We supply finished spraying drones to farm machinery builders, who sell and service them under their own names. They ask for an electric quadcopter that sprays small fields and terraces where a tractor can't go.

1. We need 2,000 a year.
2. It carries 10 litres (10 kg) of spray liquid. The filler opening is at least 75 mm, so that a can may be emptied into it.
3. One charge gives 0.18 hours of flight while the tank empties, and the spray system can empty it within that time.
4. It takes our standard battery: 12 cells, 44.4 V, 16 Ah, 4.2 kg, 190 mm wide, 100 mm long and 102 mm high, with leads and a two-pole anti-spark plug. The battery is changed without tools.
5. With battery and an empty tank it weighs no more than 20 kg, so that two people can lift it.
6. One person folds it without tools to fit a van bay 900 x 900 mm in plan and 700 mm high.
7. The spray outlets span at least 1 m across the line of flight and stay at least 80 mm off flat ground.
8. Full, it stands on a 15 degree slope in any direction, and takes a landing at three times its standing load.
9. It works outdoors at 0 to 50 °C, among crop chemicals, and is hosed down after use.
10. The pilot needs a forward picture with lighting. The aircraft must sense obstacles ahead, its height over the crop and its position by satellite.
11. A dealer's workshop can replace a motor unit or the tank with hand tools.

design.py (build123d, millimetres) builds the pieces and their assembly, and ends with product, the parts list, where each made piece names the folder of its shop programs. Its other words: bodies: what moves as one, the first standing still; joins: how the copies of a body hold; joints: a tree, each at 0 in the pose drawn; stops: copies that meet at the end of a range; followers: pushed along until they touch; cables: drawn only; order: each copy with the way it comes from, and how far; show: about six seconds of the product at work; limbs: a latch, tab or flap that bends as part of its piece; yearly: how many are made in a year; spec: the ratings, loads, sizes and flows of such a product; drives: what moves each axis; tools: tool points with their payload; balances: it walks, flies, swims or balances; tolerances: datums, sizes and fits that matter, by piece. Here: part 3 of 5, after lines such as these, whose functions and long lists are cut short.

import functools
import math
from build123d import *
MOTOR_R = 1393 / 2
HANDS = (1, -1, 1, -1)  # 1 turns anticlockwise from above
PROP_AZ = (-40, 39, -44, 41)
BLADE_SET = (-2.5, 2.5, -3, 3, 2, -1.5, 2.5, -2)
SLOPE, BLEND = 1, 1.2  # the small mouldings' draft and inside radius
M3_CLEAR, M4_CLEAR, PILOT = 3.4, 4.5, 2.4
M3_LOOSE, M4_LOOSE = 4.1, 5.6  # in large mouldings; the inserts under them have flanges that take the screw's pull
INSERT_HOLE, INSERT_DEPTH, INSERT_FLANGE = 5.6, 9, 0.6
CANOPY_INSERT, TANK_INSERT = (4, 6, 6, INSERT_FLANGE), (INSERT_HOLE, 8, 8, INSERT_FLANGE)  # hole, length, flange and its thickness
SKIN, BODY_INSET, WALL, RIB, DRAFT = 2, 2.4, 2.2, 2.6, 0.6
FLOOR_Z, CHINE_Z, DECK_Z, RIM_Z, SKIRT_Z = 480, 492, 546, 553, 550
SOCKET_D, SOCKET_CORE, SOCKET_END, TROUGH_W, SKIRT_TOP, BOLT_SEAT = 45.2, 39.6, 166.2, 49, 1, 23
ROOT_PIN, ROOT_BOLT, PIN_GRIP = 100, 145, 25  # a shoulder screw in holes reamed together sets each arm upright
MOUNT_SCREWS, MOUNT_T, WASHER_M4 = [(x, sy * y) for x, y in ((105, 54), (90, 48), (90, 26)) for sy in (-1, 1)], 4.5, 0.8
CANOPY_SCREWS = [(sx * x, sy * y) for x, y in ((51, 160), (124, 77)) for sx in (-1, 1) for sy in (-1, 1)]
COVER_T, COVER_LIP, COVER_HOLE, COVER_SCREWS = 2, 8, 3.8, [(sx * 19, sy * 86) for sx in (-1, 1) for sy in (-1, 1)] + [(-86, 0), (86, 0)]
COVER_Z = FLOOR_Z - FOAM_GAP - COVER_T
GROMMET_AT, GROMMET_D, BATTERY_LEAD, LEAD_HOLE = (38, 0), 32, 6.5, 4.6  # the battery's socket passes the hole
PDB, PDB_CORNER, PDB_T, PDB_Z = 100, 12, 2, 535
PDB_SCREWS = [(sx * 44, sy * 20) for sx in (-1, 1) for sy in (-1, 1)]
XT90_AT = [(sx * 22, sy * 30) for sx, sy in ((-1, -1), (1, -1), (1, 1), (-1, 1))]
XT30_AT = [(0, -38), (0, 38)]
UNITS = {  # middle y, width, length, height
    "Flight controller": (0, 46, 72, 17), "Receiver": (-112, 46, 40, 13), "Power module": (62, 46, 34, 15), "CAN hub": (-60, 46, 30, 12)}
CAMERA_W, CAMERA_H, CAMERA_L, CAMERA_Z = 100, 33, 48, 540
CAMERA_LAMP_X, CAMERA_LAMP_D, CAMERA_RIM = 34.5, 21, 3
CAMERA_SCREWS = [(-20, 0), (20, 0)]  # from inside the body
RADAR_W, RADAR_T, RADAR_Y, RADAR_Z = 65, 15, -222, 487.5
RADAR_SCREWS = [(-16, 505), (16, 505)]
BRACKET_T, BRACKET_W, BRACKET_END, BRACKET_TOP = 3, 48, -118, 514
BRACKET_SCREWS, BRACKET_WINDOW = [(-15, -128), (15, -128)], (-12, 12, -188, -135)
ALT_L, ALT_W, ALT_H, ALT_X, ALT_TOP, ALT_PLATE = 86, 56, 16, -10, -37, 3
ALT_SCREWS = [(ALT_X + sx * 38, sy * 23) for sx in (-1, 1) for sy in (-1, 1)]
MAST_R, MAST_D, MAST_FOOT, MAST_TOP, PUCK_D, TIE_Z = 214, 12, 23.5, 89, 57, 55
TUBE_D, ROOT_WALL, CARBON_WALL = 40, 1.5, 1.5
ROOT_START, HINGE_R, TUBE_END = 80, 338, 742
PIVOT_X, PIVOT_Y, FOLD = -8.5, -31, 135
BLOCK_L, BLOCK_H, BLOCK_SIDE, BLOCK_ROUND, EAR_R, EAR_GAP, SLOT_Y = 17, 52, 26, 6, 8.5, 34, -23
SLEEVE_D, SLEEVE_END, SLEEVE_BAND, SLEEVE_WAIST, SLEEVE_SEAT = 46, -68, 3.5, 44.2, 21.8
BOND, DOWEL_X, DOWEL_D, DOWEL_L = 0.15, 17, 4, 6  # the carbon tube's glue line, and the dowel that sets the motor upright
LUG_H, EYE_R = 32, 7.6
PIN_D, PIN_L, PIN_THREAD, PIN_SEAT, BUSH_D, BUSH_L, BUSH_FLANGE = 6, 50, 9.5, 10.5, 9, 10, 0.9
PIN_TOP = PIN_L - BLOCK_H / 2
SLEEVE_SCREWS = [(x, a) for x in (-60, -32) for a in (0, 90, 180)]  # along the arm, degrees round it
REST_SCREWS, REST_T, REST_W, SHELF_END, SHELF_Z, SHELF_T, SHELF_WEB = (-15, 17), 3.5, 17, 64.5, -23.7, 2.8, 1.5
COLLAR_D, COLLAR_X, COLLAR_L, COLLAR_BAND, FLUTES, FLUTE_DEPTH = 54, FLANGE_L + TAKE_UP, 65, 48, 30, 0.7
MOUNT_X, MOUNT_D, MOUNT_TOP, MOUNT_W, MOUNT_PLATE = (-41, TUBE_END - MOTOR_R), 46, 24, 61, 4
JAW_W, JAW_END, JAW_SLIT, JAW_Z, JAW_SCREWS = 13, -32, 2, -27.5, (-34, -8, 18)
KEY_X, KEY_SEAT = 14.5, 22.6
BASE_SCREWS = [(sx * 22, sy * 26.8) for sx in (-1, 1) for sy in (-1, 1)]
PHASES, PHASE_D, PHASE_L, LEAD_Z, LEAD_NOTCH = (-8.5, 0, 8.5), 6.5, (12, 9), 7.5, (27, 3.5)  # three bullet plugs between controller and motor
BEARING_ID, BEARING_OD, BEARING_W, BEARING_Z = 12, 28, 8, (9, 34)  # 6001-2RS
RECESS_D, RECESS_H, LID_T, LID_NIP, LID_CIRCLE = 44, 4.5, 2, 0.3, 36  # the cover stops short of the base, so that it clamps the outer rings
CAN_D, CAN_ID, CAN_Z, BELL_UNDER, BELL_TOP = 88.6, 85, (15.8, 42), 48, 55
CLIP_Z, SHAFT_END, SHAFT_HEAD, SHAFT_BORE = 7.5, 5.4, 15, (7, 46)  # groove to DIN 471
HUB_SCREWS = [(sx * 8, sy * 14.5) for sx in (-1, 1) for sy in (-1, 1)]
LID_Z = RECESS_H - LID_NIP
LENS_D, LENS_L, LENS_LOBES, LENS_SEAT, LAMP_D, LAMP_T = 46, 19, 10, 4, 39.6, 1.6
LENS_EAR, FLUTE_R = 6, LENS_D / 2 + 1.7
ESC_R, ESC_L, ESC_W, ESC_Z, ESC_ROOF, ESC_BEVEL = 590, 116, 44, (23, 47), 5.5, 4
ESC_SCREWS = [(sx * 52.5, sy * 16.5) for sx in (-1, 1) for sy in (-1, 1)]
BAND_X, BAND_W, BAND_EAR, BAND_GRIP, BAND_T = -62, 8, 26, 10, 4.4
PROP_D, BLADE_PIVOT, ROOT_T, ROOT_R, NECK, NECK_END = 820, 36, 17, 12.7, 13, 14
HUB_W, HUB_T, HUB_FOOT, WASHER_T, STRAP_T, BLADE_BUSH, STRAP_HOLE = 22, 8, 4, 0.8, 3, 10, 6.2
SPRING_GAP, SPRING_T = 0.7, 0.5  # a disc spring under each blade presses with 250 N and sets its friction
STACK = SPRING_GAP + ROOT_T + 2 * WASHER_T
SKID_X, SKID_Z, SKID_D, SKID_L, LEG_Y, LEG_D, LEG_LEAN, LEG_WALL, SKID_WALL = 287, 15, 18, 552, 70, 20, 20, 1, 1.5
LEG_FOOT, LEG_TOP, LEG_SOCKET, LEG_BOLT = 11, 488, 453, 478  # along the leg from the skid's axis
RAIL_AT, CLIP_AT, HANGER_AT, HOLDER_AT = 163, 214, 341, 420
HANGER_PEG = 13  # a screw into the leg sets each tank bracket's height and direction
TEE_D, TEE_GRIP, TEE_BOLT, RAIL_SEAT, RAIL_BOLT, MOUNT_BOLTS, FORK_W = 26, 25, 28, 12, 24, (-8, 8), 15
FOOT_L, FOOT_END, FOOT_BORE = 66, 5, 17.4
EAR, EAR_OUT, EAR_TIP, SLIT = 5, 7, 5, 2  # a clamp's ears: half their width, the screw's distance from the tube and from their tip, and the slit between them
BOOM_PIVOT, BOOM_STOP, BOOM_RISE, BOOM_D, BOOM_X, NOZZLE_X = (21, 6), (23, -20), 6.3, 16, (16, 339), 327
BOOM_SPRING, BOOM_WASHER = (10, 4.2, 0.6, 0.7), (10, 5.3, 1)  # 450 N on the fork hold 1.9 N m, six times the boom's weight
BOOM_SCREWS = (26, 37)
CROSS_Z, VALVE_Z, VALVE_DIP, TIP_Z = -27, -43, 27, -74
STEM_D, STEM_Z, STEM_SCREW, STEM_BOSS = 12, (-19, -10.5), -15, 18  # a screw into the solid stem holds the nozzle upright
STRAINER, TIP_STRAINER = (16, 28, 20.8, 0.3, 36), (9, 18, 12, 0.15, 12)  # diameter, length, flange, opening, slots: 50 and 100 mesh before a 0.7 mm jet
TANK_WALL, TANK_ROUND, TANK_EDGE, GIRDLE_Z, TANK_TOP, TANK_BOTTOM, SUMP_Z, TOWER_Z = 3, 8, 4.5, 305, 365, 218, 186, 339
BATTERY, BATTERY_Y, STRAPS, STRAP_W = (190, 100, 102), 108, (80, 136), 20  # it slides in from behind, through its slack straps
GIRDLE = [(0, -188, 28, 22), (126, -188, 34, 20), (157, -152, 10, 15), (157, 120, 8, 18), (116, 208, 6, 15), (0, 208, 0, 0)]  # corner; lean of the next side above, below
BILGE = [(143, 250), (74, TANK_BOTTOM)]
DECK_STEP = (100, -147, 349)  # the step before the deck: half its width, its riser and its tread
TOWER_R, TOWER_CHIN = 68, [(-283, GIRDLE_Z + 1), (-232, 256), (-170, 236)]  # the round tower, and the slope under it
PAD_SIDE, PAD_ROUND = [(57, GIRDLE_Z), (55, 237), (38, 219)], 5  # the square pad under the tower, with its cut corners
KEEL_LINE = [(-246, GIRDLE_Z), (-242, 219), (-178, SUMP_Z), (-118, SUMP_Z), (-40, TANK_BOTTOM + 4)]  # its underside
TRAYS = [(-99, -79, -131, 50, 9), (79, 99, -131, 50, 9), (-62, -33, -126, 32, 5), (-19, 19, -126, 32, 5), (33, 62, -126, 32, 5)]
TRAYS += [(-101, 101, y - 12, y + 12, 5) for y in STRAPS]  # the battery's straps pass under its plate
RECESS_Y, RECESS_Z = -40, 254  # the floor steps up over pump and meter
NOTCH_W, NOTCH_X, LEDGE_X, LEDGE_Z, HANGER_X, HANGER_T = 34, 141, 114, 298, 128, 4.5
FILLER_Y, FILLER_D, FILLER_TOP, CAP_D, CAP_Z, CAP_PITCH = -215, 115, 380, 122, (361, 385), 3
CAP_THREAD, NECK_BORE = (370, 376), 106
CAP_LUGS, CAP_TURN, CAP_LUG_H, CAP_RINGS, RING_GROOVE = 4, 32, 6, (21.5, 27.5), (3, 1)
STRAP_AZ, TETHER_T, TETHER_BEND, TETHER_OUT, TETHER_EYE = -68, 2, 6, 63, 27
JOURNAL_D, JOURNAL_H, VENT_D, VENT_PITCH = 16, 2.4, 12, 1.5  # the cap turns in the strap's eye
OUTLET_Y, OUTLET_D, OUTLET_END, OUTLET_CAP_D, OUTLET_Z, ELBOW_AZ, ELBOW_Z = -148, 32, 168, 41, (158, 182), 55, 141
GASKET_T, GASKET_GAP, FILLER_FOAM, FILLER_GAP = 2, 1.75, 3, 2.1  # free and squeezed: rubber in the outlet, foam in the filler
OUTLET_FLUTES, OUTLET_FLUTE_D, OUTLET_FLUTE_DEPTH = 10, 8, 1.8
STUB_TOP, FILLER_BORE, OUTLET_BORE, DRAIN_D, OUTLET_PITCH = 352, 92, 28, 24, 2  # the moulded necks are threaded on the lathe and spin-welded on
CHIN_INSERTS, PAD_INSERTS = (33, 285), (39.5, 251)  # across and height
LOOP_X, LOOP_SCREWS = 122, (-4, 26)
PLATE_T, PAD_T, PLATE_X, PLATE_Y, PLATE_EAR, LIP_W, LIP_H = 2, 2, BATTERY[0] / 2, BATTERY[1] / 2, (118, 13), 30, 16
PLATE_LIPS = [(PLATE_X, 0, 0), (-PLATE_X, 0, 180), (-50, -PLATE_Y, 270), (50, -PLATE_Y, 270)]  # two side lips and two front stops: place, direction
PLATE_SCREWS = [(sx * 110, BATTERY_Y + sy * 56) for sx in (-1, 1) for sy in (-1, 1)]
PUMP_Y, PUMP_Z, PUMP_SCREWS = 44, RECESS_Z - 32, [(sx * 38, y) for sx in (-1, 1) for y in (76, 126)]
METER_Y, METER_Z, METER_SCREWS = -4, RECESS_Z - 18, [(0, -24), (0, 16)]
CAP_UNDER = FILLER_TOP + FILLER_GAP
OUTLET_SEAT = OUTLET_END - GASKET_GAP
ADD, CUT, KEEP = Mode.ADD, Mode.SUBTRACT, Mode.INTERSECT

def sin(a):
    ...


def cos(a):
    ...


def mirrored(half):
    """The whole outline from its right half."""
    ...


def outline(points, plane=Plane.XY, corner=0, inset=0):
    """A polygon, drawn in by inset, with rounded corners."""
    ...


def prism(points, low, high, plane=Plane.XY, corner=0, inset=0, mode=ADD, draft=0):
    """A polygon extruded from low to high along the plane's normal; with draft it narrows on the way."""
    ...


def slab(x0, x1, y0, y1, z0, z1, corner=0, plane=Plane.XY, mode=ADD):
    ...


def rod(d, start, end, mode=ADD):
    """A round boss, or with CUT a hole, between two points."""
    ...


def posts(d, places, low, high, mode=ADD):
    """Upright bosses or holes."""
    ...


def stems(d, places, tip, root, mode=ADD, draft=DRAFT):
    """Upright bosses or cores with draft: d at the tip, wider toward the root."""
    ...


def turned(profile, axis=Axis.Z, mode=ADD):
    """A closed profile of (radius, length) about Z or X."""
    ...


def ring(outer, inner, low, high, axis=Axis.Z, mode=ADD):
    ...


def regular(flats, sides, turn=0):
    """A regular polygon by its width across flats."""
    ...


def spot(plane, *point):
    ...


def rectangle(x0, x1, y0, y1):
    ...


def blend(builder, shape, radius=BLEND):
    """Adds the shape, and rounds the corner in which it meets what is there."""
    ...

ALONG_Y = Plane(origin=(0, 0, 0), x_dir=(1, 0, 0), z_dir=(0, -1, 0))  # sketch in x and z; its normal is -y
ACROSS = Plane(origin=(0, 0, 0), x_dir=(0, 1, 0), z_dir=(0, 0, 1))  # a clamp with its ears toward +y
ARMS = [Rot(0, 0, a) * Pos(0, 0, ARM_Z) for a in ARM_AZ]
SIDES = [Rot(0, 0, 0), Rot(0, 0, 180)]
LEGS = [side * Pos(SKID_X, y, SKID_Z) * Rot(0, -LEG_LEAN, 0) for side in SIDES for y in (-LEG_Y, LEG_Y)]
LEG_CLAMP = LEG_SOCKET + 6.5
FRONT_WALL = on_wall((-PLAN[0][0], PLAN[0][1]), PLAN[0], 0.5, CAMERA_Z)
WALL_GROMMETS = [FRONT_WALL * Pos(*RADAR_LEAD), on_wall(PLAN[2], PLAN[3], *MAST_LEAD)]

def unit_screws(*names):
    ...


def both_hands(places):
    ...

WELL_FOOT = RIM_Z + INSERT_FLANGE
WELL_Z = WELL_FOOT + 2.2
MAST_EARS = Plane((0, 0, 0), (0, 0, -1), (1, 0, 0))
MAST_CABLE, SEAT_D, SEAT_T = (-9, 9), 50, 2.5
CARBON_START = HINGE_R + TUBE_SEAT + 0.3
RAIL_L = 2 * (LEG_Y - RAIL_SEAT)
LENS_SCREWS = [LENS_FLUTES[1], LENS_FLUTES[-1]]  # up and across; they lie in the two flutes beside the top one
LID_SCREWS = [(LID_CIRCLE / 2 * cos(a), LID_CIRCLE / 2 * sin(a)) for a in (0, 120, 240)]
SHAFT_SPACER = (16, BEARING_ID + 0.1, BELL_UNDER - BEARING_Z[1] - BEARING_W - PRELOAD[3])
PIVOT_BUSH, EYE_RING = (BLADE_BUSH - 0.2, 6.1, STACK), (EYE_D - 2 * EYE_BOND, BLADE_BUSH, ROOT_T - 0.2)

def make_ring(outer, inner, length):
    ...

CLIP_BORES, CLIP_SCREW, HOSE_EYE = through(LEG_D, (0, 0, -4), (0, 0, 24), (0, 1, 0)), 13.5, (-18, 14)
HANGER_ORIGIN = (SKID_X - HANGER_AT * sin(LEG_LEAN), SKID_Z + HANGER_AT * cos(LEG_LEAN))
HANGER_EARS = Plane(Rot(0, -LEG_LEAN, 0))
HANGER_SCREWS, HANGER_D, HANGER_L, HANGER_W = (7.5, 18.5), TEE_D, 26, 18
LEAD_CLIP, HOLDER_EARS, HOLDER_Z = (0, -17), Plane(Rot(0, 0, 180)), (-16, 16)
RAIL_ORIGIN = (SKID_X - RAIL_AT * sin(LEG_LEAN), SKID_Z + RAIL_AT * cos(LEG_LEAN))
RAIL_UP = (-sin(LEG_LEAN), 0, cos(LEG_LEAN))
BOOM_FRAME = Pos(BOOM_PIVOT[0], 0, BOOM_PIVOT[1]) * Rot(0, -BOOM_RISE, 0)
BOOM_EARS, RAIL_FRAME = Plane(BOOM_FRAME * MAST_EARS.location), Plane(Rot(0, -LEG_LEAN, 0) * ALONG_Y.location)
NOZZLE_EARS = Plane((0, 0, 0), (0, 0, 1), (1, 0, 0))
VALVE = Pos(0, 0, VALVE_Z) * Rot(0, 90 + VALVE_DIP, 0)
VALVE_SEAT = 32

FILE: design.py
def make_nozzle_body():
    """Cross piece with a blanking cap outboard; liquid reaches the tip only past the diaphragm."""
    valve = Plane(VALVE)
    with BuildPart() as part:
        turned([(0, STEM_Z[1]), (STEM_D / 2, STEM_Z[1]), (STEM_D / 2, STEM_Z[0]), (9, STEM_Z[0]), (9, TIP_Z + 4), (11, TIP_Z + 4), (11, TIP_Z - 8), (0, TIP_Z - 8)])
        rod(13, (-23, 0, CROSS_Z), (32, 0, CROSS_Z))
        prism([(y, z + CROSS_Z) for y, z in regular(16, 8, 22.5)], 31, 44, Plane.YZ)
        rod(19, spot(valve, 0, 0, 0), spot(valve, 0, 0, VALVE_SEAT))
        rod(6, (-27, 0, CROSS_Z), (3, 0, CROSS_Z), CUT)
        rod(4, (0, 0, CROSS_Z), (0, 0, VALVE_Z + 6), CUT)
        rod(3, spot(valve, -6.2, 0, -4), spot(valve, -6.2, 0, VALVE_SEAT), CUT)
        add(VALVE * Pos(0, 0, VALVE_SEAT - 3) * make_ring(16, 7.5, 3), mode=CUT)
        rod(4, spot(valve, 0, 0, 0), spot(valve, 0, 0, VALVE_SEAT), CUT)
        rod(4.4, (0, 0, VALVE_Z + 1), (0, 0, TIP_Z - 8), CUT)
        posts(TIP_STRAINER[2], [(0, 0)], TIP_Z - 8, TIP_Z + 12, CUT)
        rod(PILOT, (0, -STEM_D / 2, STEM_SCREW), (0, 3, STEM_SCREW), CUT)
    return part.part


def make_valve_cap():
    with BuildPart() as part:
        prism(regular(26, 8), -7, 10, corner=2)
        chamfer(part.edges().group_by(Axis.Z)[-1], 1.5)
        turned([(0, -7), (9.5, -7), (9.5, 1), (7.5, 1), (7.5, 8), (0, 8)], mode=CUT)
    return part.part


def make_disc(d, thick):
    with BuildPart() as part:
        posts(d, [(0, 0)], 0, thick)
    return part.part


def make_nozzle_cap():
    """Bayonet cap with two wings and the flat fan tip."""
    with BuildPart() as part:
        turned([(11, 0), (14.5, 0), (14.5, -11), (10.5, -21), (4, -23), (4, -29), (2, -34), (0.7, -34), (0.7, -24), (2.2, -22), (2.2, -8), (11, -8)])
        for side in (-1, 1):
            prism([(side * 12, -1), (side * 19, -6), (side * 19, -18), (side * 8, -21)], -1.5, 1.5, Plane.YZ)
    return part.part


def make_hose_fitting():
    """Push fitting for 8 mm hose, along +z from its threaded end."""
    with BuildPart() as part:
        prism(regular(16, 6), 0, 13, corner=1)
        posts(13.5, [(0, 0)], 13, 26)
        posts(11, [(0, 0)], -4, 0)
        turned([(0, -4), (3, -4), (3, 14), (4, 14), (4, 26), (0, 26)], mode=CUT)
    return part.part


# ================================================================ tank
def rounded_hull(faces, inset, radius=TANK_ROUND, tower=False):
    """A convex lump inside the faces (point, outward normal), with round edges; drawn in by inset. A tower's front is round about the filler."""
    with BuildPart() as core:
        if tower:
            with BuildSketch(Plane.XY.offset(100)):
                with Locations((0, FILLER_Y + 100)):
                    SlotCenterToCenter(200, 2 * (TOWER_R - radius), 90)
            extrude(amount=300)
        else:
            slab(-300, 300, -400, 400, 100, 400)
        for point, normal in faces:
            normal = Vector(normal).normalized()
            split(bisect_by=Plane(Vector(point) - normal * radius, z_dir=normal), keep=Keep.BOTTOM)
    return offset(core.part, radius - inset, kind=Kind.ARC, mode=Mode.PRIVATE)


def both_sides(faces):
    return faces + [((-p[0], p[1], p[2]), (-n[0], n[1], n[2])) for p, n in faces if abs(n[0]) > 1e-9]


def below(line):
    """The faces under a line of (y, z) that runs from the front to the rear."""
    return [((0, *a), (0, b[1] - a[1], a[0] - b[0])) for a, b in zip(line, line[1:])]


def front_inserts(line, x, z):
    """A pair of places on the first face under the line."""
    (y0, z0), (y1, z1) = line[:2]
    return [at((side * x, y0 + (y1 - y0) * (z - z0) / (z1 - z0), z), below(line)[0][1]) for side in (-1, 1)]


TOP_INSERTS = PLATE_SCREWS + [(sx * LOOP_X, y) for sx in (-1, 1) for y in LOOP_SCREWS]
LEDGE_INSERTS = [(sx * HANGER_X, sy * LEG_Y) for sx, sy in ((1, -1), (1, 1), (-1, 1), (-1, -1))]
BOTTOM_INSERTS = PUMP_SCREWS + METER_SCREWS


def rounded_box(x0, x1, y0, y1, z0, z1, grow):
    with BuildPart() as part:
        slab(x0 - grow, x1 + grow, y0 - grow, y1 + grow, z0 - grow, z1 + grow)
        fillet(part.edges(), 3 + grow)
    return part.part


def leg_notch(x, y, grow):
    """The recess beside a leg, with the ledge that rests on its bracket."""
    side = math.copysign(1, x)
    wall, back, ledge = side * (NOTCH_X - grow), side * (LEDGE_X - grow), LEDGE_Z + grow
    with BuildPart() as part:
        prism([(wall, 400), (wall, ledge), (back, ledge), (back, 200), (side * 220, 200), (side * 220, 400)], -y - NOTCH_W / 2 - grow, -y + NOTCH_W / 2 + grow, ALONG_Y)
        fillet(part.edges().filter_by(Axis.Y).sort_by_distance((wall, y, ledge))[0], TANK_EDGE - grow)
        inner = part.edges().filter_by_position(Axis.X, -150, 150).filter_by_position(Axis.Z, 201, 399)
        fillet(inner.filter_by(Plane.XZ) + [inner.filter_by(Axis.Y).sort_by_distance((back, y, ledge))[0]], 3 + grow)
    return part.part


def round_post(d, start, end, radius):
    """An upright post on the filler's axis, rounded at its end."""
    with BuildPart() as part:
        rod(d, (0, FILLER_Y, start), (0, FILLER_Y, end))
        fillet(part.edges().filter_by(GeomType.CIRCLE).sort_by(Axis.Z)[-1 if end > start else 0], radius)
    return part.part


@functools.cache
def tank_form(inset):
    """The tank's outside, or with inset the room in it. Its widest line lies in one plane, the mould's parting."""
    hull = [((0, 0, TANK_TOP), (0, 0, 1)), ((0, 0, TANK_BOTTOM), (0, 0, -1))]
    for (x0, y0, above, under), (x1, y1, _, _) in zip(GIRDLE, GIRDLE[1:]):
        out = Vector(y1 - y0, x0 - x1).normalized()
        hull += [((x0, y0, GIRDLE_Z), (out.X * cos(lean), out.Y * cos(lean), sin(lean))) for lean in (above, -under)]
    hull += [((a[0], 0, a[1]), (a[1] - b[1], 0, b[0] - a[0])) for a, b in zip(BILGE, BILGE[1:])]
    tower = [((0, 0, TOWER_Z), (0, 0, 1)), ((0, -130, 0), (0, 1, 0))] + below(TOWER_CHIN)
    (x0, z0), (x1, z1), (x2, z2) = PAD_SIDE
    (y0, _), (y1, _), (y2, _) = KEEL_LINE[:3]
    cut_corner = Vector(x1 - x2, 0, z1 - z2).cross(Vector(0, y2 - y1, SUMP_Z - z2))
    keel = [((0, 0, GIRDLE_Z), (0, 0, 1)), ((0, -30, 0), (0, 1, 0)), ((x0, y0, z0), (z0 - z1, 0, x1 - x0)), ((x2, y1, z2), tuple(-cut_corner))] + below(KEEL_LINE)
    half, riser, tread = DECK_STEP
    pockets = [[rounded_box(-200, 200, RECESS_Y, 300, 150, RECESS_Z, inset)], [leg_notch(x, y, inset) for x, y in LEDGE_INSERTS],
               [rounded_box(x0, x1, y0, y1, TANK_TOP - depth, 400, inset) for x0, x1, y0, y1, depth in TRAYS], [rounded_box(-half, half, -300, riser, tread, 400, inset)]]
    with BuildPart() as part:
        add(rounded_hull(both_sides(hull), inset))
        blend(part, rounded_hull(tower, inset, tower=True), 4 + inset)
        blend(part, rounded_hull(both_sides(keel), inset, PAD_ROUND), 3 + inset / 2)
        for tools in pockets:
            before = part.part
            add(tools, mode=CUT)
            fillet(new_edges(before, *tools, combined=part.part), TANK_EDGE - inset)
        # room for the tether ring, and the stub under the filler's neck
        add(round_post(2 * (TETHER_R + 4 + inset), 400, TOWER_Z - inset, 3 + inset), mode=CUT)
        stub = round_post(FILLER_D - 2 * inset, TOWER_Z - 6, STUB_TOP - inset, TANK_EDGE - inset)
        if inset:
            blend(part, stub, inset - 0.2)
        else:
            add(stub)
        # the wall closes round each insert's blind seat
        with BuildPart(mode=Mode.PRIVATE) as seat:
            posts(INSERT_HOLE + 2 * inset, [(0, 0)], -INSERT_DEPTH - inset, 1)
            if inset:
                fillet(seat.edges().filter_by(GeomType.CIRCLE).sort_by(Axis.Z)[0], inset)
            else:
                posts(TANK_INSERT[2], [(0, 0)], -INSERT_FLANGE, 1)
        add([place * seat.part for place in AT["Tank insert"]], mode=CUT)
    return part.part


@functools.cache
def make_tank():
    with BuildPart() as part:
        add(tank_form(0))
        add(tank_form(TANK_WALL), mode=CUT)
        posts(FILLER_BORE, [(0, FILLER_Y)], STUB_TOP - 5, STUB_TOP, CUT)
        posts(OUTLET_BORE, [(0, OUTLET_Y)], SUMP_Z, SUMP_Z + 5, CUT)
    return part.part


NECK_BAND, DRAIN_FLANGE = CAP_Z[0] - 0.5, SUMP_Z - 3
FILLER_FOOT = [(FILLER_BORE / 2 - 0.15, STUB_TOP - 3), (FILLER_BORE / 2 - 0.1, STUB_TOP), (FILLER_D / 2 + 0.6, STUB_TOP), (FILLER_D / 2 + 0.45, NECK_BAND)]
FILLER_OUT = [(FILLER_D / 2, NECK_BAND), (FILLER_D / 2, FILLER_TOP - 1.5), (FILLER_D / 2 - 1.5, FILLER_TOP)]
FILLER_IN = [(NECK_BORE / 2 + 0.2, FILLER_TOP), (NECK_BORE / 2 - 0.2, STUB_TOP + 5), (NECK_BORE / 2 - 2, STUB_TOP + 3.2), (44.2, STUB_TOP + 2.8), (43.4, STUB_TOP + 2), (43.2, STUB_TOP - 3)]
DRAIN_OUT = [(OUTLET_D / 2 - 1.2, OUTLET_END), (OUTLET_D / 2, OUTLET_END + 1.2), (OUTLET_D / 2, DRAIN_FLANGE)]

DRAIN_FOOT = [(18.9, DRAIN_FLANGE), (19, SUMP_Z), (OUTLET_BORE / 2 - 0.1, SUMP_Z), (OUTLET_BORE / 2 - 0.15, SUMP_Z + TANK_WALL)]
DRAIN_IN = [(DRAIN_D / 2 - 0.3, SUMP_Z + TANK_WALL), (DRAIN_D / 2, OUTLET_END)]
DRAIN_RELIEF = (OUTLET_D - 2.6, DRAIN_FLANGE - 3.2, DRAIN_FLANGE - 0.2)


def make_filler_neck():
    with BuildPart() as part:
        turned(FILLER_FOOT + FILLER_OUT + FILLER_IN)
    return part.part


def make_outlet_neck():
    with BuildPart() as part:
        turned(DRAIN_OUT + DRAIN_FOOT + DRAIN_IN)
        ring(OUTLET_D + 2, DRAIN_RELIEF[0], *DRAIN_RELIEF[1:], mode=CUT)
    return part.part


SCALLOP_R, SCALLOP_Z, STRAP_TOP, CAP_WALL = 24, CAP_Z[0] + 6, CAP_Z[1] + CAP_LUG_H, 3
SCALLOPS = [((CAP_D / 2 + SCALLOP_R - 1.2) * cos(a), (CAP_D / 2 + SCALLOP_R - 1.2) * sin(a)) for a in range(10, 360, 45)]
CAP_SKIRT = [(FILLER_D / 2 + 0.6, CAP_Z[0]), (FILLER_D / 2 + 0.4, CAP_THREAD[0])]
CAP_ROOF = [(13.2, CAP_UNDER), (13, STRAP_TOP - CAP_WALL - 1), (12, STRAP_TOP - CAP_WALL), (9.8, STRAP_TOP - CAP_WALL), (8.8, STRAP_TOP - CAP_WALL - 1), (8.6, CAP_UNDER), (0, CAP_UNDER)]


@functools.cache
def cap_outside():
    """Screw cap with finger scallops, four grip lugs and the vent's boss."""
    (low, top), r = CAP_Z, CAP_D / 2
    with BuildPart() as part:
        turned([(0, low), (r, low), (r - (top - low) * sin(SLOPE), top), (0, top)])
        fillet(part.edges().filter_by(GeomType.CIRCLE).sort_by(Axis.Z)[-1], 2.5)
        for middle in CAP_RINGS:
            ring(2 * middle + RING_GROOVE[0], 2 * middle - RING_GROOVE[0], top - RING_GROOVE[1], top, mode=CUT)
        stems(2 * SCALLOP_R, SCALLOPS, SCALLOP_Z, top, CUT, SLOPE)
        with BuildSketch(Plane.XY.offset(top)):
            with PolarLocations(44, CAP_LUGS, CAP_TURN):
                SlotOverall(26, 6)
        extrude(amount=CAP_LUG_H, taper=4)
        turned([(0, top), (16.2, top), (16, STRAP_TOP - 1), (15, STRAP_TOP), (0, STRAP_TOP)])
        posts(JOURNAL_D, [(0, 0)], STRAP_TOP, STRAP_TOP + JOURNAL_H)
    return part.part


def make_filler_cap():
    with BuildPart() as part:
        add(cap_outside())
        turned([(0, CAP_Z[0])] + CAP_SKIRT + [(FILLER_D / 2, CAP_THREAD[0]), (FILLER_D / 2, CAP_UNDER)] + CAP_ROOF, mode=CUT)
        posts(VENT_D, [(0, 0)], CAP_UNDER, STRAP_TOP + JOURNAL_H, CUT)
    return part.part


def make_vent():
    with BuildPart() as part:
        turned([(1.5, -12), (VENT_D / 2, -12), (VENT_D / 2, 0), (10, 0), (10, 2), (8.5, 3), (1.5, 3)])
    return part.part


TETHER_R, TETHER_Z, TETHER_GRIP, STUD_D, STUD_AT = 59.5, (TOWER_Z + 1, STUB_TOP - 0.5), 0.6, 4, (-24, TOWER_Z + 7)
TETHER_KNEE = (TETHER_OUT - TETHER_BEND, STRAP_TOP - TETHER_BEND)
TETHER_ACROSS = (13, 28)  # where the strap goes over the cap's rim
TETHER_TOP = [(0, -7), (TETHER_KNEE[0], TETHER_ACROSS[0]), (TETHER_KNEE[0], TETHER_ACROSS[1]), (0, 7)]
TETHER_SIDE = [(TETHER_ACROSS[0], TETHER_KNEE[1]), (STUD_AT[0] - 4, STUD_AT[1] + 5), (STUD_AT[0] + 4, STUD_AT[1] - 5), (TETHER_ACROSS[1], TETHER_KNEE[1] - 4), (TETHER_ACROSS[1], TETHER_KNEE[1])]


def make_tether_ring():
    """Elastic ring, stretched over the filler's stub; the strap is buttoned on its stud. It parts through the stud."""
    (low, high), parting, bore = TETHER_Z, STUD_AT[1], (FILLER_D - TETHER_GRIP) / 2
    neck = TETHER_OUT + TETHER_T + 0.2
    with BuildPart() as stud:
        turned([(0, 48), (3.5, 48), (3.5, TETHER_OUT), (STUD_D / 2, TETHER_OUT), (STUD_D / 2, neck), (3.5, neck), (3.5, neck + 0.8), (1.5, neck + 3), (0, neck + 3)], Axis.X)
    with BuildPart() as part:
        turned([(0, low), (TETHER_R - 0.2, low), (TETHER_R, parting), (TETHER_R - 0.2, high), (0, high)])
        add(Pos(0, *STUD_AT) * stud.part)
        turned([(0, low), (bore + 0.1, low), (bore, parting), (bore + 0.1, high), (0, high)], mode=CUT)
    return part.part


def make_tether_strap():
    """Rubber strap that keeps the cap, which turns in its eye: over the rim, and slantwise down to the ring, which gives it slack."""
    (x, z), inner, outer = TETHER_KNEE, TETHER_BEND, TETHER_BEND + TETHER_T
    with BuildPart() as part:
        for r, mode in ((outer, ADD), (inner, CUT)):
            rod(2 * r, (x, TETHER_ACROSS[0], z), (x, TETHER_ACROSS[1], z), mode)
        slab(x, x + outer, *TETHER_ACROSS, z, z + outer, mode=KEEP)
        prism(TETHER_TOP, STRAP_TOP, STRAP_TOP + TETHER_T)
        posts(TETHER_EYE, [(0, 0)], STRAP_TOP, STRAP_TOP + TETHER_T)
        posts(JOURNAL_D + 0.6, [(0, 0)], STRAP_TOP, STRAP_TOP + TETHER_T, CUT)
        prism(TETHER_SIDE, TETHER_OUT, TETHER_OUT + TETHER_T, Plane.YZ)
        for d, mode in ((14, ADD), (STUD_D + 0.2, CUT)):
            rod(d, (TETHER_OUT, *STUD_AT), (TETHER_OUT + TETHER_T, *STUD_AT), mode)
    return part.part


# the filler's gasket is pressed in behind the cap's thread
FILLER_GASKET, OUTLET_GASKET = (FILLER_D + 0.6, NECK_BORE - 2, FILLER_FOAM), (OUTLET_D - 2.6, STRAINER[2] - 0.8, GASKET_T)


def make_filler_gasket():
    return make_ring(*FILLER_GASKET)


def make_outlet_gasket():
    return make_ring(*OUTLET_GASKET)


G14, G14_PITCH = 13.16, 1.337  # G1/4, ISO 228
FLUTE_CIRCLE = (OUTLET_CAP_D + OUTLET_FLUTE_D) / 2 - OUTLET_FLUTE_DEPTH
OUTLET_GRIPS = [(FLUTE_CIRCLE * cos(360 * k / OUTLET_FLUTES), FLUTE_CIRCLE * sin(360 * k / OUTLET_FLUTES)) for k in range(OUTLET_FLUTES)]


def outlet_outside():
    """Fluted cap; a groove round the port's boss keeps the floor even"""
    (low, top), r, floor = OUTLET_Z, OUTLET_CAP_D / 2, OUTLET_SEAT - 3.5
    with BuildPart() as part:
        turned([(0, top), (r, top), (r - 0.35, low + 1), (r - 1.35, low), (15.8, low), (15.6, floor - 1), (14.6, floor), (10.5, floor), (9.5, floor - 1), (9.3, low), (0, low)])
        stems(OUTLET_FLUTE_D, OUTLET_GRIPS, top, low, CUT, SLOPE)
    return part.part


def make_outlet_cap():
    with BuildPart() as part:
        add(outlet_outside())
        posts(OUTLET_D, [(0, 0)], OUTLET_SEAT, OUTLET_Z[1], CUT)
        posts(G14, [(0, 0)], OUTLET_Z[0], OUTLET_SEAT, CUT)
    return part.part


def make_strainer(d, length, flange, opening, slots):
    """Thimble that stands on its flange; its mesh is drawn as slots of the same opening"""
    r = d / 2
    with BuildPart() as part:
        turned([(r - 1, 0), (flange / 2, 0), (flange / 2, 1), (r, 1), (r, length), (0, length), (0, length - 1), (r - 1, length - 1)])
        with BuildSketch(Plane.XY.offset(3)):
            with PolarLocations(r - 0.5, slots):
                Rectangle(2, opening)
        extrude(amount=length - 6, mode=CUT)
    return part.part


def make_elbow():
    """G1/4 push elbow for 12 mm hose; z = 0 is the cap's underside."""
    drop = ELBOW_Z - OUTLET_Z[0]
    with BuildPart() as part:
        posts(G14, [(0, 0)], 0, 7)
        prism(regular(17, 6), -4, 0)
        posts(13, [(0, 0)], drop, -4)
        with Locations((0, 0, drop)):
            Sphere(8)
        rod(18, (3, 0, drop), (24, 0, drop))
        posts(8, [(0, 0)], drop - 4.5, 7, CUT)
        rod(7.5, (0, 0, drop), (12, 0, drop), CUT)
        rod(12, (12, 0, drop), (24, 0, drop), CUT)
    return part.part


def loop_arch():
    first, last = LOOP_SCREWS
    with BuildPart() as part:
        prism(rectangle(-9, 9, first + 6.2, last - 6.2), 0, 3.8, draft=3)
        fillet(part.edges().filter_by(Axis.X).group_by(Axis.Z)[-1], 1.5)
    return part.part


def make_strap_loop():
    first, last = LOOP_SCREWS
    with BuildPart() as part:
        prism(rectangle(-6, 6, first - 6.5, last + 6.5), 0, 7, corner=4, draft=SLOPE)
        add(loop_arch(), mode=CUT)
        posts(M4_LOOSE, [(0, y) for y in LOOP_SCREWS], 0, 7, CUT)
        stems(8.4, [(0, y) for y in LOOP_SCREWS], 4, 7, CUT)
    return part.part


PLATE_CORNER = [(80, PLATE_Y), (100, PLATE_Y + PLATE_EAR[1]), (PLATE_EAR[0], PLATE_Y + PLATE_EAR[1]), (PLATE_EAR[0], PLATE_Y - 1), (PLATE_X, PLATE_Y - 6)]


def plate_face():
    """The plate's flat part, about the battery's middle."""
    with BuildSketch() as sketch:
        add(outline(mirrored([(x, -y) for x, y in PLATE_CORNER] + PLATE_CORNER[::-1]), corner=4))
        with Locations(*[(x, y - BATTERY_Y) for x, y in PLATE_SCREWS]):
            Circle(M4_LOOSE / 2, mode=CUT)
        with GridLocations(20, 0, 9, 1):
            SlotOverall(76, 13, rotation=90, mode=CUT)
    return sketch.sketch


def make_battery_plate():
    """Tray with two stops in front, and a lip on each side between the straps"""
    t, half = PLATE_T, LIP_W / 2
    with BuildPart() as lip:
        for d, mode in ((4 * t, ADD), (2 * t, CUT)):
            rod(d, (0, -half, 2 * t), (0, half, 2 * t), mode)
        slab(0, 2 * t, -half, half, 0, 2 * t, mode=KEEP)
        slab(t, 2 * t, -half, half, 2 * t, LIP_H)
    with BuildPart() as part:
        extrude(plate_face(), t, dir=(0, 0, 1))
        add([Pos(x, y) * Rot(0, 0, a) * lip.part for x, y, a in PLATE_LIPS])
    return part.part


def make_lip_pad():
    """Foam tape between a lip and the battery"""
    with BuildPart() as part:
        slab(PLATE_T - PAD_T, PLATE_T, -LIP_W / 2, LIP_W / 2, 2 * PLATE_T, LIP_H)
    return part.part


def pad_face():
    with BuildSketch() as sketch:
        RectangleRounded(BATTERY[0] - 4, BATTERY[1] - 4, 5)
    return sketch.sketch


def make_battery_pad():
    with BuildPart() as part:
        extrude(pad_face(), PAD_T)
    return part.part


def make_battery():
    a, b, height = BATTERY[0] / 2, BATTERY[1] / 2, BATTERY[2]
    with BuildPart() as part:
        slab(-a, a, -b, b, 0, height)
        fillet(part.edges(), 3)
    return part.part


def make_battery_strap():
    a, height = BATTERY[0] / 2, BATTERY[2]
    with BuildPart() as part:
        slab(-a - 1.5, a + 1.5, -PLATE_T - PAD_T - 1.5, height + 1.5, -STRAP_W / 2, STRAP_W / 2, 2, ALONG_Y)
        slab(-a, a, -PLATE_T - PAD_T, height, -STRAP_W / 2, STRAP_W / 2, 0.5, ALONG_Y, CUT)
    return part.part


def make_pump():
    """Head, ports, foot and stator of the diaphragm pump, along +y from its ports"""
    top = RECESS_Z - PUMP_Z
    screws = [(x, y - PUMP_Y) for x, y in PUMP_SCREWS]
    with BuildPart() as part:
        slab(-25, 25, -25, 25, -22, 16, 6, ALONG_Y)
        rod(46, (0, 22, 0), (0, 62, 0))
        rod(38, (0, 62, 0), (0, 96, 0))
        rod(17, (-42, 0, 0), (42, 0, 0))
        rod(8, (-42, 0, 0), (-28, 0, 0), CUT)  # push fit for 8 mm hose
        rod(12, (28, 0, 0), (42, 0, 0), CUT)  # push fit for 12 mm hose
        rod(6, (-28, 0, 0), (28, 0, 0), CUT)
        slab(-45, 45, screws[0][1] - 7, screws[1][1] + 7, top - 3, top, 5)
        slab(-14, 14, 26, 58, 18, top - 3)
        posts(M4_LOOSE, screws, top - 3, top, CUT)
    return part.part


def make_pump_rotor():
    with BuildPart() as part:
        turned([(19.4, 0), (24, 0), (24, 34), (22, 36), (0, 36), (0, 33), (19.4, 33)])
    return part.part


def make_flow_meter():
    """Turbine meter with a push-fit tee on its outlet"""
    top = RECESS_Z - METER_Z
    screws = [(x, y - METER_Y) for x, y in METER_SCREWS]
    with BuildPart() as part:
        posts(28, [(0, 0)], -11, top)
        slab(-6, 6, screws[0][1] - 6, screws[1][1] + 6, top - 3, top, 5)
        rod(15, (-30, 0, 0), (44, 0, 0))
        rod(14.5, (40, 0, 0), (62, 0, 0))
        rod(14, (44, 0, 0), (44, 0, -20))
        rod(8, (-30, 0, 0), (62, 0, 0), CUT)
        rod(6, (44, 0, 0), (44, 0, -8), CUT)
        rod(8, (44, 0, -8), (44, 0, -20), CUT)
        posts(M4_LOOSE, screws, top - 3, top, CUT)
    return part.part


# ================================================================ standard parts
def shank(d, length):
    return [(0, -length), (d / 2 - 0.12 * d, -length), (d / 2, -length + 0.12 * d), (d / 2, 0)]


@functools.cache
def make_screw(name):
    kind, size = name.split()
    d, length = map(float, size.lstrip("M").split("x"))
    with BuildPart() as part:
        if kind == "ISO4762":
            r = {3: 5.5, 4: 7, 6: 10}[d] / 2
            turned(shank(d, length) + [(r, 0), (r, 0.9 * d), (0.9 * r, d), (0, d)])
            prism(regular({3: 2.5, 4: 3, 6: 5}[d], 6), 0.45 * d, d, mode=CUT)
        elif kind == "ISO7380":
            r, high = {3: 5.7, 4: 7.6, 6: 10.5}[d] / 2, 0.55 * d
            turned(shank(d, length) + [(r, 0), (r, 0.15 * high), (0.9 * r, 0.4 * high), (0.7 * r, 0.75 * high), (0.44 * r, high), (0, high)])
            prism(regular({3: 2, 4: 2.5, 6: 3.9}[d], 6), 0.4 * high, high, mode=CUT)
        else:
            turned([(0, -length), (0.3, -length), (d / 2, -length + 2.3), (d / 2, 0), (2.75, 0), (2.75, 1.4), (1.8, 2.4), (0, 2.4)])
            slab(-1.3, 1.3, -0.3, 0.3, 1.1, 2.4, mode=CUT)
            slab(-0.3, 0.3, -1.3, 1.3, 1.1, 2.4, mode=CUT)
    return part.part


def make_hinge_pin():
    """Shoulder screw to ISO 7379, 6 mm with an M5 end."""
    with BuildPart() as part:
        r, end, tip = PIN_D / 2 - 0.015, -PIN_L, -PIN_L - PIN_THREAD
        turned([(0, tip), (2, tip), (2.5, tip + 0.5), (2.5, end), (r - 0.3, end), (r, end + 0.3), (r, 0), (5, 0), (5, 4), (4.5, 4.5), (0, 4.5)])
        prism(regular(3, 6), 2, 4.5, mode=CUT)
    return part.part


@functools.cache
def make_locknut(d):
    flats, body, high = {3: (5.5, 2.4, 4), 4: (7, 3.2, 5), 5: (8, 4.7, 6.2)}[d]
    with BuildPart() as part:
        prism(regular(flats, 6), 0, body)
        turned([(0, body), (0.47 * flats, body), (0.4 * flats, high), (0, high)])
        posts(d, [(0, 0)], 0, high, CUT)
    return part.part


def make_dowel():
    r = DOWEL_D / 2
    with BuildPart() as part:
        turned([(0, 0), (r - 0.4, 0), (r, 0.4), (r, DOWEL_L - 0.4), (r - 0.4, DOWEL_L), (0, DOWEL_L)])
    return part.part


def make_insert(d, length):
    with BuildPart() as part:
        ring(d + 1, d, -length, 0)
    return part.part


def make_flanged_insert(d, hole, length, flange, thick):
    """Its knurl, which melts 0.3 into the plastic, is drawn at the size of the hole"""
    with BuildPart() as part:
        turned([(0, 0), (flange / 2, 0), (flange / 2, -thick), (hole / 2, -thick), (hole / 2, -length), (0, -length)])
        posts(d, [(0, 0)], -length, 0, CUT)
    return part.part


# ================================================================ where each copy stands
def at(point, way=(0, 0, 1)):
    """A place whose z axis points along way."""
    return Plane(Vector(point), z_dir=Vector(way)).location


def each(frames, places=(Location(),)):
    return [frame * place for frame in frames for place in places]


def up(points, z):
    return [Pos(x, y, z) for x, y in points]


def down(points, z):
    return [at((x, y, z), (0, 0, -1)) for x, y in points]


def bolted(frame, middle, way, grip, turn=0):
    """The places of a screw and its nut on the two sides of a grip."""
    half = Vector(way) * (grip / 2)
    return frame * at(Vector(middle) + half, way), frame * at(Vector(middle) - half, -Vector(way)) * Rot(0, 0, turn)


def ear_bolts(frame, plane, d, screws, side=1):
    return [bolted(frame * plane.location, (d / 2 + EAR_OUT, 0, z), (0, side, 0), 2 * EAR) for z in screws]


X_TUBE, Y_TUBE = Plane((0, 0, 0), (0, 0, 1), (1, 0, 0)).location, Plane((0, 0, 0), (1, 0, 0), (0, 1, 0)).location
HOME, BLADE_UP = Location(), SPRING_GAP + WASHER_T + ROOT_T / 2
HINGES, PODS, CASES = (each(ARMS, [Pos(r, 0, 0)]) for r in (HINGE_R, MOTOR_R, ESC_R))
MOTORS = each(PODS, [Pos(0, 0, MOUNT_TOP)])
ROTORS = [Pos(motor.position) * Rot(0, 0, a) for motor, a in zip(MOTORS, PROP_AZ)]
HUBS = each(ROTORS, [Pos(0, 0, BELL_TOP)])
BLADES = each(HUBS, [Rot(0, 0, a) * Pos(BLADE_PIVOT, 0, HUB_T + BLADE_UP) for a in (0, 180)])
SPREAD = [pivot * Rot(0, 0, a) for pivot, a in zip(BLADES, BLADE_SET)]
LAMPS = each(ARMS, [Pos(TUBE_END, 0, 0) * X_TUBE])
RAIL_TEES = [leg * Pos(0, 0, RAIL_AT) * Rot(0, 0, 180 * (k % 2 == 0)) for k, leg in enumerate(LEGS)]
HANGERS = each(SIDES, [Pos(HANGER_ORIGIN[0], y, HANGER_ORIGIN[1]) for y in (-LEG_Y, LEG_Y)])
CLIPS = [leg * Pos(0, 0, CLIP_AT) * Rot(0, 0, 180 * (k % 2 == 0)) for k, leg in enumerate(LEGS)]
RAILS = each(SIDES, [Pos(RAIL_ORIGIN[0], 0, RAIL_ORIGIN[1])])
BOOMS = each(RAILS, [BOOM_FRAME])
NOZZLES = each(BOOMS, [Pos(NOZZLE_X, 0, 0)])
VALVES = each(NOZZLES, [VALVE * Pos(0, 0, VALVE_SEAT)])
FITTINGS = each(NOZZLES, [at((-27, 0, CROSS_Z), (-1, 0, 0))])
HOLDER = LEGS[1] * Pos(0, 0, HOLDER_AT)
MAST = ARMS[2] * Pos(MAST_R, 0, 0)
BOARD = Pos(0, 0, PDB_Z) * Rot(0, 180, 0)
CAMERA = FRONT_WALL * Pos(0, 0, CAMERA_L)
FILLER, OUTLET = Pos(0, FILLER_Y, 0), Pos(0, OUTLET_Y, 0)
ELBOW = OUTLET * Pos(0, 0, OUTLET_Z[0]) * Rot(0, 0, ELBOW_AZ)
PUMP, METER = Pos(0, PUMP_Y, PUMP_Z), Pos(0, METER_Y, METER_Z)
PLATE_TOP = TANK_TOP + PLATE_T

CLAMP_BOLTS = {
    "leg": [bolted(leg, (-LEG_D / 2 - EAR_OUT, 0, LEG_CLAMP), (0, side, 0), 2 * EAR, 90) for leg, side in zip(LEGS, (-1, 1, -1, 1))],
    "bracket": [b for frame in HANGERS for b in ear_bolts(frame, HANGER_EARS, LEG_D, HANGER_SCREWS, -1)],
    "clip": [b for frame in CLIPS for b in ear_bolts(frame, ACROSS, LEG_D, [CLIP_SCREW], -1)],
    "tee": [b for frame in RAIL_TEES for b in ear_bolts(frame, ACROSS, LEG_D, [0], -1)],
    "boom": [b for frame in RAILS for b in ear_bolts(frame, BOOM_EARS, BOOM_D, BOOM_SCREWS)],
    "nozzle": [b for frame in NOZZLES for b in ear_bolts(frame, NOZZLE_EARS, BOOM_D, [0])],
    "holder": ear_bolts(HOLDER, HOLDER_EARS, LEG_D, [0]),
    "mast": ear_bolts(MAST, MAST_EARS, TUBE_D, [0]),
    "band": [bolted(case, (BAND_X, y, BAND_GRIP / 2), (0, 0, 1), BAND_GRIP) for case in CASES for y in (-BAND_EAR, BAND_EAR)]}
TEE_BOLTS = {
    "skid": [bolted(leg, (0, 0, 0), (1, 0, 0), TEE_GRIP) for leg in LEGS],
    "foot": [bolted(leg, (0, 0, TEE_BOLT), (1, 0, 0), TEE_GRIP) for leg in LEGS],
    "top": [bolted(leg, (0, 0, LEG_BOLT), (0, side, 0), TEE_GRIP, 90) for leg, side in zip(LEGS, (-1, 1, -1, 1))],
    "rail": [bolted(tee, (0, -RAIL_BOLT, 0), (1, 0, 0), TEE_GRIP) for tee in RAIL_TEES],
    "mount": [bolted(rail, (0, y, 0), RAIL_UP, TEE_GRIP) for rail in RAILS for y in MOUNT_BOLTS]}
FORK_BOLTS = {"fork": [bolted(rail, (BOOM_STOP[0], 0, BOOM_STOP[1]), (0, side, 0), FORK_W) for rail, side in zip(RAILS, (-1, 1))]}
FORK_FACES = [bolted(rail, (BOOM_PIVOT[0], 0, BOOM_PIVOT[1]), (0, side, 0), FORK_W) for rail, side in zip(RAILS, (-1, 1))]
PIVOT_HEADS = [front * Pos(0, 0, BOOM_WASHER[2] + BOOM_SPRING[3]) for front, _ in FORK_FACES]
NUTTED = {"Clamp screw": CLAMP_BOLTS, "Tee bolt": TEE_BOLTS, "Fork bolt": FORK_BOLTS}

SHELL_SCREWS = {"canopy": up(CANOPY_SCREWS, WELL_Z),
                "board": down(PDB_SCREWS, PDB_Z - PDB_T), "camera": each([FRONT_WALL], down(CAMERA_SCREWS, -WALL)), "bracket": down(BRACKET_SCREWS, FLOOR_Z - BRACKET_T),
                "radar": [at((x, RADAR_Y + RADAR_T + BRACKET_T, z), (0, 1, 0)) for x, z in RADAR_SCREWS], "altimeter": each(PODS[1:2], up(ALT_SCREWS, ALT_TOP))}
TANK_SCREWS = {"plate": up(PLATE_SCREWS, PLATE_TOP), "pump": down(PUMP_SCREWS, RECESS_Z - 3), "meter": down(METER_SCREWS, RECESS_Z - 3),
               "loop": up(TOP_INSERTS[4:], TANK_TOP + 4)}
USES = {"Shell screw": SHELL_SCREWS, "Tank screw": TANK_SCREWS,
        **{name: {use: [screw for screw, _ in pairs] for use, pairs in uses.items()} for name, uses in NUTTED.items()},
        "Locknut M3": {name + use: [nut for _, nut in pairs] for name, uses in NUTTED.items() for use, pairs in uses.items()}}
JAW_PLACES = [[pod * at((x, -JAW_W / 2 - 4 * (k == 1), JAW_Z), (0, -1, 0)) for x in JAW_SCREWS] for k, pod in enumerate(PODS)]

AT = {
    **{name: [HOME] for name in ("Centre body", "Canopy", "Canopy seal", "Bay cover", "Bay seal", "Radar bracket", "Tank")},
    **{name: [place for places in uses.values() for place in places] for name, uses in USES.items()},
    **{name: [Pos(0, size[0], DECK_Z)] for name, size in UNITS.items()},
    "Shell insert": down(COVER_SCREWS + BRACKET_SCREWS, FLOOR_Z) + down(PDB_SCREWS, PDB_Z),
    "Leg mount": SIDES, "Mount insert": down(both_hands(MOUNT_SCREWS), FLOOR_Z), "Canopy insert": up(CANOPY_SCREWS, WELL_FOOT),
    "Mount washer": down(both_hands(MOUNT_SCREWS), FLOOR_Z - MOUNT_T), "Mount screw": down(both_hands(MOUNT_SCREWS), FLOOR_Z - MOUNT_T - WASHER_M4),
    "Bay screw": down(COVER_SCREWS, COVER_Z), "Grommet": [Pos(*GROMMET_AT, COVER_Z + COVER_T)], "Wall grommet": WALL_GROMMETS, "Distribution board": [BOARD],
    **{name: each([BOARD], [Pos(x, y, PDB_T) * Rot(0, 0, 180 * (y < 0)) for x, y in XT90_AT]) for name in ("Arm socket", "Arm plug")},
    **{name: each([BOARD], [Pos(x, y, PDB_T) * Rot(0, 0, 180 * (y < 0)) for x, y in XT30_AT]) for name in ("Service socket", "Service plug")},
    "Module screw": up(unit_screws(*UNITS), DECK_Z + 2),
    "Camera": [CAMERA], "Camera lamp": each([CAMERA], up([(-CAMERA_LAMP_X, 0), (CAMERA_LAMP_X, 0)], -1)), "Camera lens": [CAMERA * Pos(0, -3, 0)],
    "Front radar": [Pos(0, RADAR_Y + RADAR_T, RADAR_Z) * Rot(90, 0, 0)], "Altimeter mount": PODS[1:2], "Height radar": PODS[1:2],
    "Mast foot": [MAST], "Mast": [MAST * Pos(0, 0, MAST_FOOT)], "Antenna seat": [MAST * Pos(0, 0, MAST_TOP)], "GNSS antenna": [MAST * Pos(0, 0, MAST_TOP + SEAT_T)],
    "Cable tie": [MAST * Pos(0, 0, TIE_Z) * Rot(0, 0, -45)],
    # arms
    "Root tube": each(ARMS, [Pos(ROOT_START, 0, 0) * X_TUBE]), "Arm tube": each(ARMS, [Pos(CARBON_START, 0, 0) * X_TUBE]),
    "Root bolt": each(ARMS, [Pos(ROOT_BOLT, 0, BOLT_SEAT)]), "Locknut M4": each(ARMS, down([(ROOT_BOLT, 0)], -BOLT_SEAT)),
    "Root pin": each(ARMS, [Pos(ROOT_PIN, 0, PIN_GRIP)]), "Root nut": each(ARMS, down([(ROOT_PIN, 0)], -PIN_GRIP)),
    "Arm seal": each(ARMS, [Pos(SOCKET_END, 0, 0) * X_TUBE]),
    "Hinge root": HINGES, "Hinge arm": HINGES, "Arm rest": HINGES, "Lock collar": each(HINGES, [Pos(COLLAR_X, 0, 0) * X_TUBE]),
    "Sleeve screw": each(HINGES, [at((x, SLEEVE_SEAT * cos(a), SLEEVE_SEAT * sin(a)), (0, cos(a), sin(a))) for x, a in SLEEVE_SCREWS]),
    "Rest screw": each(HINGES, [at((PIVOT_X + 2, BLOCK_SIDE + REST_T, z), (0, 1, 0)) for z in REST_SCREWS]),
    "Arm dowel": each(HINGES, [at((DOWEL_X, 0.3 + CARBON_WALL - TUBE_D / 2, 0), (0, -1, 0))]),
    "Hinge bush": each(HINGES, [at((PIVOT_X, PIVOT_Y, side * (LUG_H / 2 + BUSH_FLANGE)), (0, 0, -side)) for side in (1, -1)]),
    "Hinge pin": each(HINGES, up([(PIVOT_X, PIVOT_Y)], PIN_TOP)), "Locknut M5": each(HINGES, down([(PIVOT_X, PIVOT_Y)], -BLOCK_H / 2)),
    # pods
    **{name: CASES for name in ("Controller housing", "Speed controller", "Controller saddle")}, "Controller band": each(CASES, [Pos(BAND_X, 0, 0)]),
    **{name: each(CASES, [at((ESC_L / 2, y, MOUNT_TOP + LEAD_Z), (1, 0, 0)) for y in PHASES]) for name in ("Phase socket", "Phase plug")},
    "Case screw": each(CASES, down(ESC_SCREWS, ESC_Z[0] - 3)),
    "Pod mount": PODS, "Jaw screw": JAW_PLACES[0] + JAW_PLACES[2] + JAW_PLACES[3], "Long jaw screw": JAW_PLACES[1],
    "Key screw": each(PODS, [at((KEY_X, side * KEY_SEAT, 0), (0, side, 0)) for side in (-1, 1)]),
    "Motor screw": each(PODS, down(BASE_SCREWS, MOUNT_TOP - MOUNT_PLATE)),
    **{name: MOTORS for name in ("Motor base", "Bearing cover", "Motor stator", "Motor winding")},
    "Cover screw": each(MOTORS, down(LID_SCREWS, LID_Z - LID_T)),
    **{name: each(MOTORS, [Pos(0, 0, z) for z in BEARING_Z]) for name in ("Bearing outer ring", "Bearing inner ring")},
    "Bearing spacer": each(MOTORS, [Pos(0, 0, BEARING_Z[0] + BEARING_W)]),
    **{name: ROTORS for name in ("Rotor bell", "Motor rotor", "Rotor shaft")},
    "Wave spring": each(ROTORS, [Pos(0, 0, BEARING_Z[1] + BEARING_W)]), "Shaft spacer": each(ROTORS, [Pos(0, 0, BELL_UNDER - SHAFT_SPACER[2])]),
    "Shim": each(ROTORS, [Pos(0, 0, CLIP_Z + 1)]), "Circlip": each(ROTORS, [Pos(0, 0, CLIP_Z)]),
    "Lamp lens": LAMPS, "Lamp board": each(LAMPS, [Pos(0, 0, LENS_SEAT)]), "Lens screw": each(LAMPS, up(LENS_SCREWS, LENS_EAR)),
    # propellers
    "Propeller hub": HUBS, "Hub screw": each(HUBS, up(HUB_SCREWS, HUB_FOOT)), "Hub strap": each(HUBS, [Pos(0, 0, HUB_T + STACK)]),
    "Blade CCW": [b for k, b in enumerate(SPREAD) if HANDS[k // 2] > 0], "Blade CW": [b for k, b in enumerate(SPREAD) if HANDS[k // 2] < 0],
    "Blade ring": each(SPREAD, [Pos(0, 0, -EYE_RING[2] / 2)]), "Blade bush": each(BLADES, [Pos(0, 0, -BLADE_UP)]), "Disc spring": each(BLADES, [Pos(0, 0, -BLADE_UP)]),

    "Blade washer": each(BLADES, [Pos(0, 0, -ROOT_T / 2 - WASHER_T), Pos(0, 0, ROOT_T / 2)]), "Blade screw": each(BLADES, [Pos(0, 0, STACK - BLADE_UP + STRAP_T)]),
    # landing gear and booms
    "Leg": each(LEGS, [Pos(0, 0, LEG_FOOT)]), "Skid tee": LEGS, "Rail tee": RAIL_TEES, "Hose clip": CLIPS, "Tank bracket": HANGERS,
    "Skid": each(SIDES, [Pos(SKID_X, -SKID_L / 2, SKID_Z) * Rot(0, -LEG_LEAN, 0) * Y_TUBE]),
    "Rail": each(RAILS, [Pos(0, -RAIL_L / 2, 0) * Rot(0, -LEG_LEAN, 0) * Y_TUBE]),
    "Foot": each(SIDES, [at((SKID_X, side * (SKID_L / 2 + FOOT_END - FOOT_L), SKID_Z), (0, side, 0)) for side in (-1, 1)]),
    "Plug holder": [HOLDER], "Battery socket": [HOLDER], "Battery plug": [HOLDER],
    "Boom mount": RAILS, "Boom socket": RAILS, "Boom": each(BOOMS, [Pos(BOOM_X[0], 0, 0) * X_TUBE]),
    "Boom washer": [face for faces in FORK_FACES for face in faces], "Boom spring": each(PIVOT_HEADS, [Rot(180, 0, 0)]), "Boom pivot": PIVOT_HEADS,
    "Boom nut": [back * Pos(0, 0, BOOM_WASHER[2]) for _, back in FORK_FACES], "Tip strainer": each(NOZZLES, [Pos(0, 0, TIP_Z - 8)]),
    "Locating screw": each(HANGERS, [HANGER_EARS.location * at((0, -HANGER_D / 2, HANGER_PEG), (0, -1, 0))]),
    "Stem screw": each(NOZZLES, [at((0, -STEM_BOSS / 2, STEM_SCREW), (0, -1, 0))]),
    "Nozzle clamp": NOZZLES, "Nozzle body": NOZZLES, "Nozzle cap": each(NOZZLES, [Pos(0, 0, TIP_Z)]),
    "Valve cap": VALVES, "Valve diaphragm": VALVES, "Valve spring": each(VALVES, [Pos(0, 0, 1)]),
    "Hose fitting": FITTINGS, "Fitting collet": each(FITTINGS, [Pos(0, 0, 26)]),
    # tank
    "Tank insert": up(TOP_INSERTS, TANK_TOP) + down(LEDGE_INSERTS, LEDGE_Z) + down(BOTTOM_INSERTS, RECESS_Z)
    + front_inserts(TOWER_CHIN, *CHIN_INSERTS) + front_inserts(KEEL_LINE, *PAD_INSERTS),
    "Bracket screw": down(LEDGE_INSERTS, LEDGE_Z - HANGER_T),
    "Filler neck": [FILLER], "Filler cap": [FILLER], **{name: [FILLER * Rot(0, 0, STRAP_AZ)] for name in ("Tether ring", "Tether strap")},
    "Filler gasket": [FILLER * Pos(0, 0, CAP_UNDER - FILLER_FOAM)], "Vent": [FILLER * Pos(0, 0, STRAP_TOP + JOURNAL_H)],
    "Outlet neck": [OUTLET], "Outlet cap": [OUTLET], "Outlet gasket": [OUTLET * Pos(0, 0, OUTLET_SEAT)], "Strainer": [OUTLET * Pos(0, 0, OUTLET_SEAT)],
    "Outlet elbow": [ELBOW], "Elbow collet": [ELBOW * at((24, 0, ELBOW_Z - OUTLET_Z[0]), (1, 0, 0))],
    "Strap loop": up([(-LOOP_X, 0), (LOOP_X, 0)], TANK_TOP), "Battery plate": [Pos(0, BATTERY_Y, TANK_TOP)],
    "Lip pad": [Pos(x, BATTERY_Y + y, TANK_TOP) * Rot(0, 0, a) for x, y, a in PLATE_LIPS],
    "Battery pad": [Pos(0, BATTERY_Y, PLATE_TOP)], "Battery": [Pos(0, BATTERY_Y, PLATE_TOP + PAD_T)], "Battery strap": up([(0, y) for y in STRAPS], PLATE_TOP + PAD_T),
    "Pump": [PUMP], "Pump rotor": [PUMP * at((0, 64, 0), (0, 1, 0))], "Flow meter": [METER]}


def placed(name, shape):
    return [place * shape for place in AT[name]]


# ================================================================ pieces
BLACK, ANODISED, CARBON, BLUE, NATURAL = "#161616 plastic", "#141414 anodised aluminium", "#24221f plastic", "#2a7cc2 paint", "#f4f2ee plastic"
ALU, NYLON = "aluminium 6061-T6", "PA6-GF30"


def made(name, material, finish=None, **more):
    finish = finish or (BLACK if material == NYLON else ANODISED)
    return {name: {"folder": name.lower().replace(" ", "_"), "material": material, "finish": finish, **more}}


def bought(name, what, finish=None, grams=None, material=None, **more):
    given = {"finish": finish, "grams": grams, "material": material}
    return {name: {"bought": what, **{key: value for key, value in given.items() if value}, **more}}


def thread(male, d, pitch, start, end):
    return {"male": male, "d": d, "pitch": pitch, "from": list(start), "to": list(end)}


# Bolts and screws through tubes work as shear pins and are only nipped up, M3 to 0.4 and M4 to 0.6 N m.
SCREWS = {"Shell screw": "ISO7380 M3x8", "Clamp screw": "ISO4762 M3x16", "Tee bolt": "ISO7380 M3x30", "Fork bolt": "ISO4762 M3x20", "Module screw": "TAPPING 2.9x9.5",
          "Root bolt": "ISO4762 M4x55", "Sleeve screw": "ISO7380 M3x5", "Rest screw": "ISO7380 M3x10", "Case screw": "ISO7380 M3x8", "Jaw screw": "ISO4762 M4x12",
          "Long jaw screw": "ISO4762 M4x16", "Key screw": "ISO7380 M3x5", "Lens screw": "ISO7380 M3x10", "Motor screw": "ISO4762 M3x12", "Cover screw": "ISO7380 M3x8", "Hub screw": "ISO4762 M3x10",
          "Blade screw": "ISO7380 M6x30", "Tank screw": "ISO7380 M4x8", "Bracket screw": "ISO4762 M4x12", "Mount screw": "ISO4762 M4x12",
          "Bay screw": "ISO7380 M3x10", "Boom pivot": "ISO4762 M4x25", "Locating screw": "TAPPING 2.9x9.5", "Stem screw": "TAPPING 2.9x9.5"}
MOTOR = "frameless outrunner motor 8120, 36N42P, 100 rpm/V, 44.4 V 80 A, sensorless"
NOZZLE = "spray nozzle set with anti-drip valve, 100 mesh tip strainer, flat fan tip 110-015 and 8 mm push fitting"
PUMP_UNIT = "diaphragm pump 5 L/min with brushless motor 44.4 V 60 W and driver"
CAMERA_UNIT = "FPV camera with two LED lamps, 12 V 6 W"
ELBOW_UNIT = "push-fit elbow G1/4 for 12 mm hose"
STAINLESS = ("stainless steel", None, "stainless steel 304")
PIECES = {}
